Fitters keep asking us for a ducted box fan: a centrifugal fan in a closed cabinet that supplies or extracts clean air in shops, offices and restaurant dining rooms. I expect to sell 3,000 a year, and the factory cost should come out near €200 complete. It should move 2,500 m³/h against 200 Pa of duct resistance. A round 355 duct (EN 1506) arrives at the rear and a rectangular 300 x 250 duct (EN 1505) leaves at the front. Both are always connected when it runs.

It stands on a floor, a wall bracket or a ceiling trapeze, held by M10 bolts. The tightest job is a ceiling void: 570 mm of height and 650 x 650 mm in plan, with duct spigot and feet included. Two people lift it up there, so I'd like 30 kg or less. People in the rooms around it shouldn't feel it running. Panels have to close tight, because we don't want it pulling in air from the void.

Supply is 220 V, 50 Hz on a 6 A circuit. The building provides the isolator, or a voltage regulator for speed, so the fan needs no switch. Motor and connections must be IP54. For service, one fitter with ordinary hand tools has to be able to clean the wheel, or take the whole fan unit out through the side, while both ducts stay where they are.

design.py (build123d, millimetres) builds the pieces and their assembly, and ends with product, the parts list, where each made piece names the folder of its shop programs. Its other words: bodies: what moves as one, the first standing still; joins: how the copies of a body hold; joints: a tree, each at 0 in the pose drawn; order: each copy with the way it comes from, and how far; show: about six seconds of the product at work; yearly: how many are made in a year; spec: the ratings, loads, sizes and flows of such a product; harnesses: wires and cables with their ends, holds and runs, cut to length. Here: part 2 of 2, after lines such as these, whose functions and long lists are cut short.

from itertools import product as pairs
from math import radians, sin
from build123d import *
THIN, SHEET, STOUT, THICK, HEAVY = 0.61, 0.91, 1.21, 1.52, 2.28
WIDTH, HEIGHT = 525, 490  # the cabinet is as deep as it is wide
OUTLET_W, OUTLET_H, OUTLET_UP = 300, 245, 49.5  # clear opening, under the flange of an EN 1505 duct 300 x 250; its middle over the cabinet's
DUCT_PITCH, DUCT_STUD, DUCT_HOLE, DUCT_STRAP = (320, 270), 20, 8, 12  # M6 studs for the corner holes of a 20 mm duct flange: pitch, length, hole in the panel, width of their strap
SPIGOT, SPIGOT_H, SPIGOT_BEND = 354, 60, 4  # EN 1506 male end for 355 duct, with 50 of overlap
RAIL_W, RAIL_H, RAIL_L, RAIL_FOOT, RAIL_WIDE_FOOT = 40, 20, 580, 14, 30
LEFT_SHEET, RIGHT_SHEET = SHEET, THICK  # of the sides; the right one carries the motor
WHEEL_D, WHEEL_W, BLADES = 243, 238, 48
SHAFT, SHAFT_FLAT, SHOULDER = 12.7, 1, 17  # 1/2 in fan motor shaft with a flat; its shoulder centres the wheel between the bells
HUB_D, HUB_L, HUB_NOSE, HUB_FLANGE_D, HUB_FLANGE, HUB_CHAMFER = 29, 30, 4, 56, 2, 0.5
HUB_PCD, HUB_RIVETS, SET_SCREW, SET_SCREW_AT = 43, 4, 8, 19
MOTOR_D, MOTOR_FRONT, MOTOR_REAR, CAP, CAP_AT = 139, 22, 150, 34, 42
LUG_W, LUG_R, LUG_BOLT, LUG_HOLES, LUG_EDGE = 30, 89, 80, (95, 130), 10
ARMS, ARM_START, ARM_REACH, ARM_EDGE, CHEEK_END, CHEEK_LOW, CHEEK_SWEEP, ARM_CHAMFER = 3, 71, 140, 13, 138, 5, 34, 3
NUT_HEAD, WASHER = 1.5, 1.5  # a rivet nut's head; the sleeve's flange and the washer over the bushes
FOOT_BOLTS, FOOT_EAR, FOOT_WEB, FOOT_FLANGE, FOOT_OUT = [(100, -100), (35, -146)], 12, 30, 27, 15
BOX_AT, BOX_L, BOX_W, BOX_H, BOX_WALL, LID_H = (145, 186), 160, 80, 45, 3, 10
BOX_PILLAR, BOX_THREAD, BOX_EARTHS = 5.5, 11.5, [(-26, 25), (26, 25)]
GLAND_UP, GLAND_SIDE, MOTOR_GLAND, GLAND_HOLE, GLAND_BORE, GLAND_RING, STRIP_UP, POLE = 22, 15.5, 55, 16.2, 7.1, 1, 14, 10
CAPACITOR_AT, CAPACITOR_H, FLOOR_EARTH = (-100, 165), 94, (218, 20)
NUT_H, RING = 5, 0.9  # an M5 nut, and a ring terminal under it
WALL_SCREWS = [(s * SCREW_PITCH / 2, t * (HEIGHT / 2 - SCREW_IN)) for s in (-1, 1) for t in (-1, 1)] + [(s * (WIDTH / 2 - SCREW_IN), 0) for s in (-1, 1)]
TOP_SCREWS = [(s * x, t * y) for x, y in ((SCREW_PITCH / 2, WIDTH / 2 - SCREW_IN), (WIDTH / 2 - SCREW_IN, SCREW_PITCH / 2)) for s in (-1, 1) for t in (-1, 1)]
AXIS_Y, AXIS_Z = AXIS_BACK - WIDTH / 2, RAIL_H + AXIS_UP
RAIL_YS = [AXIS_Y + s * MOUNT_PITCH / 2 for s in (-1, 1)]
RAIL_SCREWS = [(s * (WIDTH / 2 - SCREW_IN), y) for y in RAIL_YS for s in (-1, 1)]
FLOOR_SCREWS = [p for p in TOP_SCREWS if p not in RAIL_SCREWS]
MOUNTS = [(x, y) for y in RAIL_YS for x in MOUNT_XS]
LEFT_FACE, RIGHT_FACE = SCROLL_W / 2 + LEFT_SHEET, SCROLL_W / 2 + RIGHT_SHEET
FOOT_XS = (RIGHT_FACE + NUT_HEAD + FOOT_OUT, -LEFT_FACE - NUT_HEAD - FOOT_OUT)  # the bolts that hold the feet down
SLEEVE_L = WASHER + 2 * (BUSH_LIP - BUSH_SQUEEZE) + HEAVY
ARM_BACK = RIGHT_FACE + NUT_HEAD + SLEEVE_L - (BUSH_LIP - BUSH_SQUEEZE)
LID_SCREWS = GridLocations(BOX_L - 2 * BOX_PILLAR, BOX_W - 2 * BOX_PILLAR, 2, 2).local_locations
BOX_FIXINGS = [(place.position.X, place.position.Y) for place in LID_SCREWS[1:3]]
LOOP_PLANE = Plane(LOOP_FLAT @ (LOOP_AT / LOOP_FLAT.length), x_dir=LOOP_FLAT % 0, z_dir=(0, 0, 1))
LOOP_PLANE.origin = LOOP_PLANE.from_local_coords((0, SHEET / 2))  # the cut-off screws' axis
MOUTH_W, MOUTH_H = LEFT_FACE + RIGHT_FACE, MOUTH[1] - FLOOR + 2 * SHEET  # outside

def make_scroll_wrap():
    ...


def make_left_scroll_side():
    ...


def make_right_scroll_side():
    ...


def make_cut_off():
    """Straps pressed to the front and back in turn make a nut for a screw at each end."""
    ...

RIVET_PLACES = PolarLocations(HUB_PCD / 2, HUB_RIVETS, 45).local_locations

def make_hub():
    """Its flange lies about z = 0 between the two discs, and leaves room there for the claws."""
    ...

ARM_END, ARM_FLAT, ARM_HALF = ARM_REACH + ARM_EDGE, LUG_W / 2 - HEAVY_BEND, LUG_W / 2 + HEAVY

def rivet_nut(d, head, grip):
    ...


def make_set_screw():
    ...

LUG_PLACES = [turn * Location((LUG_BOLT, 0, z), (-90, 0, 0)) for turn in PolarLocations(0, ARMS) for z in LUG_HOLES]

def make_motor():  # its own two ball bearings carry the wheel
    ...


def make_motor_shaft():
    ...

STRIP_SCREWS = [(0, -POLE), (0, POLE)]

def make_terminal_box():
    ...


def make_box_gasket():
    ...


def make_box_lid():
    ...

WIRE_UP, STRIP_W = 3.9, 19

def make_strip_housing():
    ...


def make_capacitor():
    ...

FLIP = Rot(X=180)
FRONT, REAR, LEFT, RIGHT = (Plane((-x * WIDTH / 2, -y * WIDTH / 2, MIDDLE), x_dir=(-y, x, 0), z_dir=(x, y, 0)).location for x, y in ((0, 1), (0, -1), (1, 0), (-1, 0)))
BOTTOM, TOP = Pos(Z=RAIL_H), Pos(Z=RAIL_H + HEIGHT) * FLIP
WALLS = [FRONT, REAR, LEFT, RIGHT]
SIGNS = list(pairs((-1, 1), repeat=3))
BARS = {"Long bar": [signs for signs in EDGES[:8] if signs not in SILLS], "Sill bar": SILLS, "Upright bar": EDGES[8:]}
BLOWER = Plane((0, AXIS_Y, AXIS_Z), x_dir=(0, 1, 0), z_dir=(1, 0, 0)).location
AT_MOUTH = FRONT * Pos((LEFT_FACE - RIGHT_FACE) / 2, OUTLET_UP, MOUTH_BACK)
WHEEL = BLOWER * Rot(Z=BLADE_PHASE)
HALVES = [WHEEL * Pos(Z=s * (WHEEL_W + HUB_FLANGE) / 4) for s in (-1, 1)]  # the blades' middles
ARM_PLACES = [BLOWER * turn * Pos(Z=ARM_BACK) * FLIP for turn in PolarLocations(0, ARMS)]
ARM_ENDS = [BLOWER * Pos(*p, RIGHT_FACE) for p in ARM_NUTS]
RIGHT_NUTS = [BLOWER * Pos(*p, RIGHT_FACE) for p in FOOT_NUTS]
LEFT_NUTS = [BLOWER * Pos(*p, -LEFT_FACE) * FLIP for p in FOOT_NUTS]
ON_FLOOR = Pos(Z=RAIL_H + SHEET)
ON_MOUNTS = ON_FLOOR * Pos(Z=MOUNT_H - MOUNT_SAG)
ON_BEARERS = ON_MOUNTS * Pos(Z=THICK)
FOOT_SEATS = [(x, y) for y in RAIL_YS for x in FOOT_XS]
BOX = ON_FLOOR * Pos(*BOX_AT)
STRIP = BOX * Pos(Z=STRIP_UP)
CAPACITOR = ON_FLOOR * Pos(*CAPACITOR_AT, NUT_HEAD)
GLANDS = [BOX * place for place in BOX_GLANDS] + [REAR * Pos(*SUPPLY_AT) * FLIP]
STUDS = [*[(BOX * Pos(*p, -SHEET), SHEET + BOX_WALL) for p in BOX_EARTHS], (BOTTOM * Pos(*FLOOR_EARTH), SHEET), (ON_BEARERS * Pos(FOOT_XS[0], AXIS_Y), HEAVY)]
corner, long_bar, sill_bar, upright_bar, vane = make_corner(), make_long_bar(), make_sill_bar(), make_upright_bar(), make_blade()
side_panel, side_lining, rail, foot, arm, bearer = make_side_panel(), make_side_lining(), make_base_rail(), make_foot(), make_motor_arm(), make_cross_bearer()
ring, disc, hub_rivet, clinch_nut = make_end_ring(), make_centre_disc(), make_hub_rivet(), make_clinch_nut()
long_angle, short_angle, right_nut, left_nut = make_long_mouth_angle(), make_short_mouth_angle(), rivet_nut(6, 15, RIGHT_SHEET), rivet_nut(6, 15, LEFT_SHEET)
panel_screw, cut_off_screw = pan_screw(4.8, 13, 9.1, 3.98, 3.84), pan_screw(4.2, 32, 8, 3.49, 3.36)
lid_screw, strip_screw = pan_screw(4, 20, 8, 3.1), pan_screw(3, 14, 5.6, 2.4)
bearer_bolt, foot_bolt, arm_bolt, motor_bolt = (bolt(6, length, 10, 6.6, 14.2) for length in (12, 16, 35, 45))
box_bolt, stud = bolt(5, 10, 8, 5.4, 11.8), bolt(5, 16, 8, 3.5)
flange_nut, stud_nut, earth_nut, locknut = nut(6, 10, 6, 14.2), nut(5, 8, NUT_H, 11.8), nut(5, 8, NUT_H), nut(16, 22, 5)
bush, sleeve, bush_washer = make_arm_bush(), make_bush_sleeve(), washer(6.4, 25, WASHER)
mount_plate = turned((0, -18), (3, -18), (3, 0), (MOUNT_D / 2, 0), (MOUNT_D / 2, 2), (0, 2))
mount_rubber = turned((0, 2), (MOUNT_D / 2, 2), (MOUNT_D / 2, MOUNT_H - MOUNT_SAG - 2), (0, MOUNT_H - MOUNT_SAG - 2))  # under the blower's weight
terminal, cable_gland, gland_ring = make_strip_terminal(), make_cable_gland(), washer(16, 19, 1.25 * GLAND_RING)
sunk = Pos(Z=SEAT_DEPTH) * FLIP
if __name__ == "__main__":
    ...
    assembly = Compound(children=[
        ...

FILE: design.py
        *[BOTTOM * Pos(0, y, -THICK) * rail for y in RAIL_YS],  # Base rail
        *[face * Pos(*p) * sunk * panel_screw for face in WALLS for p in WALL_SCREWS],  # Panel screw
        *[TOP * Pos(*p) * sunk * panel_screw for p in TOP_SCREWS],  # Panel screw
        *[BOTTOM * Pos(*p) * sunk * panel_screw for p in FLOOR_SCREWS],  # Panel screw
        *[BOTTOM * Pos(*p, -THICK) * sunk * panel_screw for p in RAIL_SCREWS],  # Panel screw
        BLOWER * make_scroll_wrap(),  # Scroll wrap-1
        BLOWER * Pos(Z=-LEFT_FACE) * make_left_scroll_side(),  # Left scroll side-1
        BLOWER * Pos(Z=RIGHT_FACE) * make_right_scroll_side(),  # Right scroll side-1
        *[AT_MOUTH * Rot(Z=turn) * Pos(X=-MOUTH_H / 2) * long_angle for turn in (90, 270)],  # Long mouth angle
        *[AT_MOUTH * Rot(Z=turn) * Pos(X=-MOUTH_W / 2) * short_angle for turn in (180, 0)],  # Short mouth angle
        BLOWER * make_cut_off(),  # Cut-off-1
        *[BLOWER * LOOP_PLANE.location * side * cut_off_screw for side in (Pos(Z=RIGHT_FACE), FLIP * Pos(Z=LEFT_FACE))],  # Cut-off screw
        *[place * right_nut for place in ARM_ENDS + RIGHT_NUTS],  # Rivet nut
        *[place * left_nut for place in LEFT_NUTS],  # Left rivet nut
        *[half * turn * vane for half in HALVES for turn in PolarLocations(0, BLADES)],  # Blade
        *[WHEEL * Pos(Z=z) * ring for z in (-WHEEL_W / 2, WHEEL_W / 2 - STOUT)],  # End ring
        *[WHEEL * Pos(Z=z) * disc for z in (-HUB_FLANGE / 2 - STOUT, HUB_FLANGE / 2)],  # Centre disc
        WHEEL * make_hub(),  # Hub-1
        *[WHEEL * place * Pos(Z=HUB_FLANGE / 2 + STOUT) * hub_rivet for place in RIVET_PLACES],  # Hub rivet
        WHEEL * Location((SHAFT / 2 - SHAFT_FLAT + 10, 0, -SET_SCREW_AT), (0, 90, 0)) * make_set_screw(),  # Set screw-1
        BLOWER * make_motor(),  # Motor-1
        WHEEL * make_motor_shaft(),  # Motor shaft-1
        *[place * arm for place in ARM_PLACES],  # Motor arm
        *[BLOWER * place * Pos(Z=ARM_HALF) * motor_bolt for place in LUG_PLACES],  # Motor bolt
        *[BLOWER * place * FLIP * Pos(Z=ARM_HALF) * flange_nut for place in LUG_PLACES],  # Motor nut
        *[place * Pos(X=ARM_REACH) * side * bush for side in (Pos(Z=HEAVY) * FLIP, Pos()) for place in ARM_PLACES],  # Arm bush
        *[place * Pos(Z=NUT_HEAD) * sleeve for place in ARM_ENDS],  # Bush sleeve
        *[place * Pos(Z=NUT_HEAD + SLEEVE_L) * bush_washer for place in ARM_ENDS],  # Bush washer
        *[place * Pos(Z=NUT_HEAD + SLEEVE_L + WASHER) * arm_bolt for place in ARM_ENDS],  # Arm bolt
        *[place * Pos(Z=NUT_HEAD + HEAVY) * foot_bolt for place in RIGHT_NUTS + LEFT_NUTS],  # Foot bolt
        *[ON_BEARERS * Pos(x - s * FOOT_OUT, AXIS_Y) * Rot(Z=s * 90) * foot for s, x in zip((1, -1), FOOT_XS)],  # Foot
        *[ON_BEARERS * Pos(Y=y) * FLIP * bearer for y in RAIL_YS],  # Cross bearer
        *[ON_MOUNTS * Pos(*p) * FLIP * clinch_nut for p in FOOT_SEATS],  # Clinch nut
        *[ON_BEARERS * Pos(*p, HEAVY) * bearer_bolt for p in FOOT_SEATS],  # Bearer bolt
        *[ON_FLOOR * Pos(*p) * mount_rubber for p in MOUNTS],  # Mount rubber
        *[level * Pos(*p) * turn * mount_plate for level, turn in ((ON_FLOOR, Rot()), (ON_MOUNTS, FLIP)) for p in MOUNTS],  # Mount plate
        *[BOTTOM * Pos(*p, -THICK) * FLIP * flange_nut for p in MOUNTS],  # Mount nut
        *[ON_BEARERS * Pos(*p) * flange_nut for p in MOUNTS],  # Mount nut
        BOX * make_terminal_box(),  # Terminal box-1
        BOX * Pos(Z=BOX_H) * make_box_gasket(),  # Box gasket-1
        BOX * Pos(Z=BOX_H + 1) * make_box_lid(),  # Box lid-1
        *[BOX * place * Pos(Z=BOX_H + 1 + LID_H) * lid_screw for place in LID_SCREWS],  # Lid screw
        STRIP * make_strip_housing(),  # Strip housing-1
        *[STRIP * place * Pos(Z=WIRE_UP) * terminal for place in GridLocations(0, POLE, 1, 4)],  # Strip terminal
        *[STRIP * Pos(*p, 7.4) * strip_screw for p in STRIP_SCREWS],  # Strip screw
        *[place * Pos(Z=GLAND_RING) * cable_gland for place in GLANDS],  # Cable gland
        *[place * gland_ring for place in GLANDS],  # Gland ring
        *[place * Pos(Z=-wall) * FLIP * locknut for place, wall in zip(GLANDS, (BOX_WALL, BOX_WALL, BOX_WALL, SHEET))],  # Gland locknut
        CAPACITOR * make_capacitor(),  # Run capacitor-1
        ON_FLOOR * Pos(*CAPACITOR_AT) * rivet_nut(8, 16, SHEET),  # Capacitor nut-1
        *[place * FLIP * stud for place, grip in STUDS],  # Earth stud
        *[BOX * Pos(*p, -SHEET) * FLIP * box_bolt for p in BOX_FIXINGS],  # Box bolt
        *[place * Pos(Z=grip) * stud_nut for place, grip in STUDS],  # Stud nut
        *[place * Pos(Z=grip + NUT_H + RING) * earth_nut for place, grip in STUDS],  # Earth nut
    ])


def copies(name, first, last=None):
    return [f"{name}-{k}" for k in range(first, (last or first) + 1)]


def put(names, way, travel):
    return {"put": names.split(", ") if isinstance(names, str) else names, "from": list(way), "travel": travel}


def group(name, first, *steps):
    return {"group": name, "steps": [{"put": first.split(", ")}, *steps]}


def bar_name(signs):
    return next(f"{name}-{edges.index(signs) + 1}" for name, edges in BARS.items() if signs in edges)


def thread(male, d, pitch, start, end):
    return {"male": male, "d": d, "pitch": pitch, "from": list(start), "to": list(end)}


def made(name, material="galvanised steel DX51D", finish="zinc steel", **more):
    return {name: {"folder": name.lower().replace(" ", "_").replace("-", "_"), "material": material, "finish": finish, **more}}


def bought(name, unit, material=None, finish=None, grams=None, **more):
    return {name: {"bought": unit, **({"material": material, "finish": finish, "grams": grams} if material else {}), **more}}


def lock_bolt(name, d, pitch, length, grams):
    return bought(name, f"serrated hex flange bolt M{d} x {length}, class 8.8, zinc plated, DIN 6921", "steel, class 8.8", "zinc steel", grams, threads=[thread(True, d, pitch, (0, 0, -0.5), (0, 0, -length))])


def lock_nut(name, d, pitch, height, grams, kind="serrated flange nut M{}, class 8, zinc plated, DIN 6923"):
    return bought(name, kind.format(d), "steel, class 8", "zinc steel", grams, threads=[thread(False, d, pitch, (0, 0, 0), (0, 0, height))])


def set_nut(name, d, pitch, sheet, grams):
    return bought(name, f"blind rivet nut M{d}, knurled, large flat head, steel, set in sheet {sheet}", "zinc steel", "zinc steel", grams, set=True,
                  threads=[thread(False, d, pitch, (0, 0, -4.5), (0, 0, -d - 5))])


X, Y, Z, NX, NY, NZ = (1, 0, 0), (0, 1, 0), (0, 0, 1), (-1, 0, 0), (0, -1, 0), (0, 0, -1)
MOTOR = "single-phase capacitor-run fan motor 220 V 550 W, 1350 rpm, IP54, d 139, three lugs, shaft 12.7 mm, with thermal protector"
MOUNT = "rubber buffer mount 20 x 25 M6, 40 Shore A, 26 N/mm, two studs 18 mm"  # the rubber is vulcanised to both plates; the blower bounces at 12 Hz and runs at 22.5
TERMINALS = "screw terminal block, 4 ways at 10 pitch, 4 mm2, 450 V"
LID = "lid with gasket for terminal box 160 x 80 x 55, IP65"
FOAM_TAPE = "self-adhesive EPDM foam tape 5 x 5"
HALF_BLADES = {1: copies("Blade", 1, BLADES), 2: copies("Blade", BLADES + 1, 2 * BLADES)}
ACROSS_LUGS = [Plane(BLOWER * place).z_dir for place in LUG_PLACES[::2]]
SCROLL_SIDES = ["Left scroll side-1", "Right scroll side-1"]


def frame_end(x):
    """Steps that build the left (-1) or right (1) ring of the frame."""
    corner = lambda y, z: f"Corner-{SIGNS.index((x, y, z)) + 1}"
    beam = lambda z: group(f"beam {x} {z}", bar_name((x, 0, z)), put(corner(-1, z), NY, 40), put(corner(1, z), Y, 40))
    return [beam(-1), beam(1), group(f"end {x}", f"@beam {x} -1", put([bar_name((x, y, 0)) for y in (-1, 1)], Z, 40), put(f"@beam {x} 1", Z, 40))]


def point(place, x=0, y=0, z=0):
    return [round(v, 2) for v in (place * Pos(x, y, z)).position]


def through_gland(k):
    return {"by": f"Cable gland-{k}", "at": point(GLANDS[k - 1], z=14), "along": tuple(Plane(GLANDS[k - 1]).z_dir)}


def strip_side(side, *poles):
    """Poles: 1 and 2 capacitor, 3 line, 4 neutral. Each clamp takes one conductor."""
    mouth = lambda pole: point(STRIP, side * STRIP_W / 2, (pole - 2.5) * POLE, WIRE_UP)
    return {"on": "Strip housing-1", "by": "ferrule", "at": mouth(sum(poles) / len(poles)), "out": (side, 0, 0), "pins": {str(pole): mouth(pole) for pole in poles}}


def earth_ring(k, out):
    place, grip = STUDS[k - 1]
    return {"on": f"Earth stud-{k}", "by": "ring M5", "at": point(place, z=grip + NUT_H), "out": out, "row": Z}


def stripped(k):
    """Where the jacket ends, in the box, a little past its gland."""
    return {"by": "strip", "at": point(GLANDS[k - 1], z=-25), "along": tuple(-Plane(GLANDS[k - 1]).z_dir)}


CABLE_D, AMPS, AUX_AMPS = 7, 4.6, 2.2
LEAD_OUT = ARM_BACK + CABLE_D / 2 + 0.3
SUPPLY_CORES = [("L", "strip.3", "brown", AMPS), ("N", "strip.4", "blue", AMPS), ("PE", "earth.1", "green-yellow", 0)]
MOTOR_CORES = [("C1", "strip.1", "black", AUX_AMPS), ("C2", "strip.2", "grey", AUX_AMPS), *SUPPLY_CORES]


def cable(kind, d, start, cores):
    """A cable whose cores go on singly from the jacket's end."""
    return {"cables": [{"kind": f"{len(cores)}x{kind} cable", "d": d, "from": start, "to": "jacket",
                        "cores": [[net, str(k), str(k), colour, amps] for k, (net, end, colour, amps) in enumerate(cores, 1)]}],
            "wires": [[net, f"jacket.{k}", end, f"{kind} mm2 {colour}", amps] for k, (net, end, colour, amps) in enumerate(cores, 1)]}


harnesses = [
    {"name": "Supply", "after": "@blower",  # fixed wiring: the 6 A breaker and the isolator are the building's
     "ends": {"mains": {"by": "open", "at": point(GLANDS[3], z=80), "out": NY}, "jacket": stripped(3), "strip": strip_side(-1, 3, 4), "earth": earth_ring(1, NX)},
     "holds": {"g3": through_gland(3), "g4": through_gland(4)},
     "runs": [["mains", 66.5, "g4", 230, "g3", 39, "jacket"], ["jacket", 43, "strip"], ["jacket", 62, "earth"]], **cable(1.5, GLAND_BORE, "mains", SUPPLY_CORES)},
    {"name": "Capacitor", "after": "@blower",
     "ends": {"capacitor": {"on": "Run capacitor-1", "by": "lead", "at": point(CAPACITOR, z=CAPACITOR_H), "out": Z}, "strip": strip_side(-1, 1, 2)},
     "holds": {"g2": through_gland(2)}, "runs": [["capacitor", 220, "g2", 82, "strip"]],
     "cables": [{"kind": "2x1.5 cable", "d": CABLE_D, "from": "capacitor", "to": "strip", "cores": [["C1", "1", "1", "black", AUX_AMPS], ["C2", "2", "2", "grey", AUX_AMPS]]}]},
    {"name": "Motor", "after": "@blower",
     "ends": {"motor": {"on": "Motor-1", "by": "lead", "at": point(BLOWER, CAP_AT + CAP / 2, 0, LEAD_OUT), "out": Y}, "jacket": stripped(1), "strip": strip_side(1, 1, 2, 3, 4), "earth": earth_ring(2, X)},
     "holds": {"tie": {"tie": "Motor arm-1", "at": point(BLOWER, LUG_R + 7, 0, LEAD_OUT), "along": Y}, "g1": through_gland(1)},
     "runs": [["motor", 37.2, "tie", 275, [205, 90, 170], [210, 70, 80], "g1", 39, "jacket"], ["jacket", 50, "strip"], ["jacket", 63, "earth"]], **cable(0.75, CABLE_D, "motor", MOTOR_CORES)},
    {"name": "Earth strap", "after": "@blower", "ends": {"floor": earth_ring(3, NY), "foot": earth_ring(4, X)},
     "runs": [["floor", 100, "foot"]], "wires": [["PE", "floor.1", "foot.1", "1.5 mm2 green-yellow"]]},
]

product = {
    "name": "Cabinet centrifugal fan 9/9",
    "yearly": 3000,
    "pieces": {
        **made("Corner", "PA6-GF30", "black plastic"),
        **made("Long bar", "aluminium 6063-T6", "aluminium"),
        **made("Sill bar", "aluminium 6063-T6", "aluminium"),
        **made("Upright bar", "aluminium 6063-T6", "aluminium"),
        **made("Outlet panel", "aluminium 5754-H111", "aluminium"),
        **made("Inlet panel", "aluminium 5754-H111", "aluminium"),
        **made("Side panel", "aluminium 5754-H111", "aluminium"),
        **made("Top panel", "aluminium 5754-H111", "aluminium"),
        **made("Floor panel", "aluminium 5754-H111", "aluminium"),
        **made("Inlet spigot", set=True), **made("Base rail"), **made("Duct strap"),
        **made("Side lining", "foam", "dark grey"), **made("Top lining", "foam", "dark grey"),
        **made("Scroll wrap"), **made("Left scroll side"), **made("Right scroll side"), **made("Long mouth angle"), **made("Short mouth angle"), **made("Cut-off"),
        **made("Blade", set=True), **made("End ring"), **made("Centre disc"),
        **made("Hub", "free-cutting steel 11SMnPb30"), **made("Motor arm"), **made("Foot"), **made("Cross bearer"),
        **bought("Wall tape", FOAM_TAPE, "foam", "black", 6),
        **bought("Floor and top tape", FOAM_TAPE + ", 2 m", "foam", "black", 6),
        **bought("Mouth seal", "self-adhesive EPDM V lip seal, base 15, lip 28, free height 22, corners mitred and bonded", "rubber EPDM", "black rubber", 85),
        **bought("Duct stud", "weld stud M6 x 20 with collar, stainless A2-50", "stainless steel", "steel", 4),
        **bought("Panel screw", "TAPPING 4.8x13"), **bought("Cut-off screw", "TAPPING 4.2x32"),
        **bought("Hub rivet", "RIVET 4x4.4"), **bought("Set screw", "ISO4026 M8x10"),
        **bought("Lid screw", "ISO7045 M4x20"), **bought("Strip screw", "ISO7045 M3x14"),
        **bought("Earth stud", "ISO4017 M5x16"), **bought("Clinch nut", "CLINCH M6"),
        **lock_bolt("Bearer bolt", 6, 1, 12, 7.5), **lock_bolt("Foot bolt", 6, 1, 16, 8.2), **lock_bolt("Arm bolt", 6, 1, 35, 11.6),  # 7 N m in the rivet nuts
        **lock_bolt("Motor bolt", 6, 1, 45, 13.4), **lock_bolt("Box bolt", 5, 0.8, 10, 4.2),
        **lock_nut("Mount nut", 6, 1, 6, 3.8), **lock_nut("Stud nut", 5, 0.8, NUT_H, 2),
        **lock_nut("Motor nut", 6, 1, 6, 3.8, "all-metal flange lock nut M{}, class 8, zinc plated, DIN 6927"),
        **lock_nut("Earth nut", 5, 0.8, NUT_H, 1.4, "nylon-insert lock nut M{}, class 8, zinc plated, DIN 985"),
        **set_nut("Rivet nut", 6, 1, RIGHT_SHEET, 4.8), **set_nut("Left rivet nut", 6, 1, LEFT_SHEET, 4.8), **set_nut("Capacitor nut", 8, 1.25, SHEET, 6.7),
        **bought("Mount rubber", MOUNT, "rubber, 40 shore a", "black", 7),
        **bought("Mount plate", MOUNT, "zinc steel", "zinc steel", 8.6, threads=[thread(True, 6, 1, (0, 0, 0), (0, 0, -18))]),
        **bought("Arm bush", "rubber shoulder bush 24 x 15 x 9.8, 70 Shore A", "rubber", "black rubber", 2.5),
        **bought("Bush sleeve", "flanged steel grommet sleeve 10 x 6.4 x 12.8, flange 24", "zinc steel", "zinc steel", 9),
        **bought("Bush washer", "penny washer M6, 25 x 1.5, zinc plated", "zinc steel", "zinc steel", 5.4),
        **bought("Motor", MOTOR, "steel shells with copper", "dark grey paint", 8200),
        **bought("Motor shaft", MOTOR, "steel", "steel", 290),
        **bought("Run capacitor", "motor run capacitor 20 uF 450 V, 40 x 94, sealed, with cable, M8 stud", "pp filled with film and resin", "white plastic", 140, threads=[thread(True, 8, 1.25, (0, 0, 0), (0, 0, -12))]),
        **bought("Terminal box", "die-cast terminal box 160 x 80 x 55, IP65, with terminal seat, drilled and tapped to order", "aluminium", "light grey paint", 290,
                 threads=[thread(False, 4, 0.7, p.position + (0, 0, BOX_H), p.position + (0, 0, BOX_H - 12)) for p in LID_SCREWS]
                 + [thread(False, 3, 0.5, (*p, STRIP_UP), (*p, STRIP_UP - 9)) for p in STRIP_SCREWS] + [thread(False, 5, 0.8, (*p, 0), (*p, BOX_WALL)) for p in BOX_EARTHS]
                 + [thread(False, 5, 0.8, (*p, 0), (*p, BOX_THREAD)) for p in BOX_FIXINGS]),
        **bought("Box lid", LID, "aluminium", "light grey paint", 130), **bought("Box gasket", LID, "rubber", "black rubber", 3),
        **bought("Strip housing", TERMINALS, "pa6", "white plastic", 6), **bought("Strip terminal", TERMINALS, "brass", "brass", 2.4),
        **bought("Cable gland", "nylon dome gland M16 x 1.5, long thread, IP68", "pa6", "light grey", 6.4, threads=[thread(True, 16, 1.5, (0, 0, 0), (0, 0, -10))]),
        **bought("Gland ring", "flat sealing ring for an M16 gland, neoprene", "rubber", "black rubber", 0.2),
        **bought("Gland locknut", "locknut M16 x 1.5, nylon", "pa6", "light grey", 1.3, threads=[thread(False, 16, 1.5, (0, 0, 0), (0, 0, 5))]),
    },
    "bodies": {
        "cabinet": ["Floor panel-1"],
        "wheel": ["Motor shaft-1", "Hub-1", "Set screw-1", *copies("Hub rivet", 1, HUB_RIVETS), *copies("Centre disc", 1, 2), *copies("End ring", 1, 2), *HALF_BLADES[1], *HALF_BLADES[2]],
    },
    "joins": [
        *[[f"Corner-{n + 1}", bar_name((*signs[:k], 0, *signs[k + 1:])), "press"] for n, signs in enumerate(SIGNS) for k in range(3)],
        # each tape sticks to all four bars and corners round its panel; one bar is listed
        *[[f"Wall tape-{k}", bar, "glue"] for k, bar in enumerate(("Long bar-1", "Long bar-3", "Sill bar-1", "Sill bar-2"), 1)],
        ["Floor and top tape-1", "Long bar-1", "glue"], ["Floor and top tape-2", "Long bar-2", "glue"], ["Mouth seal-1", "Outlet panel-1", "glue"],
        ["Side lining-1", "Side panel-1", "glue"], ["Side lining-2", "Side panel-2", "glue"], ["Top lining-1", "Top panel-1", "glue"],
        # spot welds
        *[[name, "Scroll wrap-1", "weld"] for name in SCROLL_SIDES + copies("Long mouth angle", 1, 2)],
        *[[f"Short mouth angle-{k}", side, "weld"] for k, side in enumerate(SCROLL_SIDES, 1)],
        ["Inlet spigot-1", "Inlet panel-1", "crimp"],
        *[[f"Duct strap-{k}", "Outlet panel-1", "glue"] for k in (1, 2)], *[[f"Duct stud-{k + 1}", f"Duct strap-{k // 2 + 1}", "weld"] for k in range(4)],
        *[[name, "Right scroll side-1", "crimp"] for name in copies("Rivet nut", 1, 7)], *[[name, "Left scroll side-1", "crimp"] for name in copies("Left rivet nut", 1, 4)],
        ["Capacitor nut-1", "Floor panel-1", "crimp"], *[[f"Clinch nut-{k + 1}", f"Cross bearer-{k // 2 + 1}", "press"] for k in range(4)],
        ["Set screw-1", "Hub-1", "glue"],  # removable thread locker
        *[[name, "Terminal box-1", "glue"] for name in copies("Earth stud", 1, 2)],  # thread sealant
        *[[vane, f"{plate}-{k}", "stake"] for k in (1, 2) for vane in HALF_BLADES[k] for plate in ("Centre disc", "End ring")],
    ],
    "joints": [{"name": "wheel", "type": "hinge", "on": "cabinet", "moves": "wheel", "at": [MOTOR_FRONT + 10, AXIS_Y, AXIS_Z], "axis": X}],
    "order": [
        *[group(f"half {k}", f"Centre disc-{k}", put(HALF_BLADES[k], way, 10), put(f"End ring-{k}", way, 10)) for k, way in ((1, NX), (2, X))],
        group("wheel", "Hub-1", put("@half 1", NX, 40), put("@half 2", X, 15), put(copies("Hub rivet", 1, HUB_RIVETS), X, 15)),
        group("motor", "Motor-1, Motor shaft-1", put(copies("Motor arm", 1, ARMS), X, 80),
              *[put(copies(name, 2 * k + 1, 2 * k + 2), tuple(way * s), 50) for k, way in enumerate(ACROSS_LUGS) for name, s in (("Motor bolt", 1), ("Motor nut", -1))],
              put(copies("Arm bush", 1, 3), NX, 15), put(copies("Arm bush", 4, 6), X, 15), put(copies("Bush sleeve", 1, ARMS), NX, 20)),
        group("scroll", "Scroll wrap-1", put("Right scroll side-1", X, 40), put("Left scroll side-1", NX, 40),
              put(copies("Long mouth angle", 1, 2), NY, 20), put(copies("Short mouth angle", 1, 2), NY, 20),
              put(copies("Rivet nut", 1, 7), X, 20), put(copies("Left rivet nut", 1, 4), NX, 20)),
        group("blower", "@scroll", put("Foot-1", X, 20), put(copies("Foot bolt", 1, 4), X, 30), put("Foot-2", NX, 20), put(copies("Foot bolt", 5, 8), NX, 30),
              {"put": ["@wheel"], "path": [[0, -20, 103.5], [0, -320, 0]]},
              put("@motor", X, 200), put(copies("Bush washer", 1, ARMS), X, 10), put(copies("Arm bolt", 1, ARMS), X, 40), put("Set screw-1", tuple(Plane(WHEEL).x_dir), 15),
              {"put": ["Cut-off-1"], "path": [[0, 0, 16], [0, -90, 0]]}, put("Cut-off screw-1", X, 40), put("Cut-off screw-2", NX, 40),
              put("Earth stud-4", NZ, 20), put("Stud nut-4", Z, 20)),
        *[group(f"bearer {k}", f"Cross bearer-{k}", put(copies("Clinch nut", 2 * k - 1, 2 * k), NZ, 20)) for k in (1, 2)],
        group("box", "Terminal box-1", put(["Strip housing-1", *copies("Strip terminal", 1, 4)], Z, 50), put(copies("Strip screw", 1, 2), Z, 50),
              put("Gland ring-1", NY, 5), put("Cable gland-1", NY, 15), put("Gland locknut-1", Y, 10),
              put(copies("Gland ring", 2, 3), NX, 5), put(copies("Cable gland", 2, 3), NX, 15), put(copies("Gland locknut", 2, 3), X, 10)),
        *[group(f"duct strap {k}", f"Duct strap-{k}", put(copies("Duct stud", 2 * k - 1, 2 * k), NY, 25)) for k in (1, 2)],
        group("outlet", "Outlet panel-1", put("@duct strap 1", Y, 30), put("@duct strap 2", Y, 30), put("Mouth seal-1", Y, 20)),
        group("inlet", "Inlet panel-1", put("Inlet spigot-1", Y, 25), put("Gland ring-4", Y, 5), put("Cable gland-4", Y, 15), put("Gland locknut-4", NY, 15)),
        group("left", "Side panel-1", put("Side lining-1", X, 20)),
        group("right", "Side panel-2", put("Side lining-2", NX, 20)),
        group("top", "Top panel-1", put("Top lining-1", NZ, 20)),
        *frame_end(-1), *frame_end(1),
        {"put": ["@end -1"]}, put(copies("Long bar", 1, 4), X, 40), put("@end 1", X, 40),
        *[put(name, way, 15) for name, way in zip(copies("Wall tape", 1, 4) + copies("Floor and top tape", 1, 2), (NY, Y, NX, X, NZ, Z))],
        # the cabinet lies on its side while it is fitted from below
        put("Floor panel-1", NZ, 15), put(copies("Panel screw", 33, 38), NZ, 20), put(copies("Base rail", 1, 2), NZ, 10), put(copies("Panel screw", 39, 42), NZ, 25),
        put(copies("Mount rubber", 1, 4) + copies("Mount plate", 1, 8), Z, 25), put(copies("Mount nut", 1, 4), NZ, 25),
        put("@bearer 1", Z, 40), put("@bearer 2", Z, 40), put(copies("Mount nut", 5, 8), Z, 25),
        put("@box", Z, 100), put(copies("Earth stud", 1, 3) + copies("Box bolt", 1, 2), NZ, 25), put(copies("Stud nut", 1, 3), Z, 20),
        put("Capacitor nut-1", Z, 20), put("Run capacitor-1", Z, 20),
        put("@outlet", NY, 20), put(copies("Panel screw", 1, 6), NY, 20), put("@inlet", Y, 20), put(copies("Panel screw", 7, 12), Y, 20),
        # the blower goes in by the right side, and comes out that way with the ducts left on
        {"put": ["@blower"], "path": [[0, 26, 18], [450, 0, 0]]}, *[{"put": [f"Bearer bolt-{k}", f"Bearer bolt-{k + 2}"], "path": [[0, 0, 20], [out, 0, 0]]} for k, out in ((1, 110), (2, -110))],
        put(copies("Earth nut", 1, 4), Z, 20), put("Box gasket-1, Box lid-1", Z, 20), put(copies("Lid screw", 1, 4), Z, 30),
        put("@left", NX, 20), put(copies("Panel screw", 13, 18), NX, 20), put("@right", X, 20), put(copies("Panel screw", 19, 24), X, 20),
        put("@top", Z, 20), put(copies("Panel screw", 25, 32), Z, 20),
    ],
    "harnesses": harnesses,
    # IP54 holds for motor and terminal box only; the size leaves out the screw heads;
    "spec": {"volts": 220, "watts": 550, "ip": 54, "size": [RAIL_L, WIDTH + SPIGOT_H + DUCT_STUD - SHEET, HEIGHT + RAIL_H], "grams": 28700,
             "mates": [["Inlet spigot-1", "duct 355"], ["Outlet panel-1", "duct 300 x 250"]],
             "loads": [{"joint": "wheel", "newton_metres": 3.9}],
             "flows": [{"of": "air", "bar": 0.0049, "in": point(REAR, z=-30), "out": point(FRONT, 0, OUTLET_UP + 60, 15), "bore": 230}]},
    "show": [{"move": {"wheel": 1080}, "seconds": 6, "steady": True}],
}
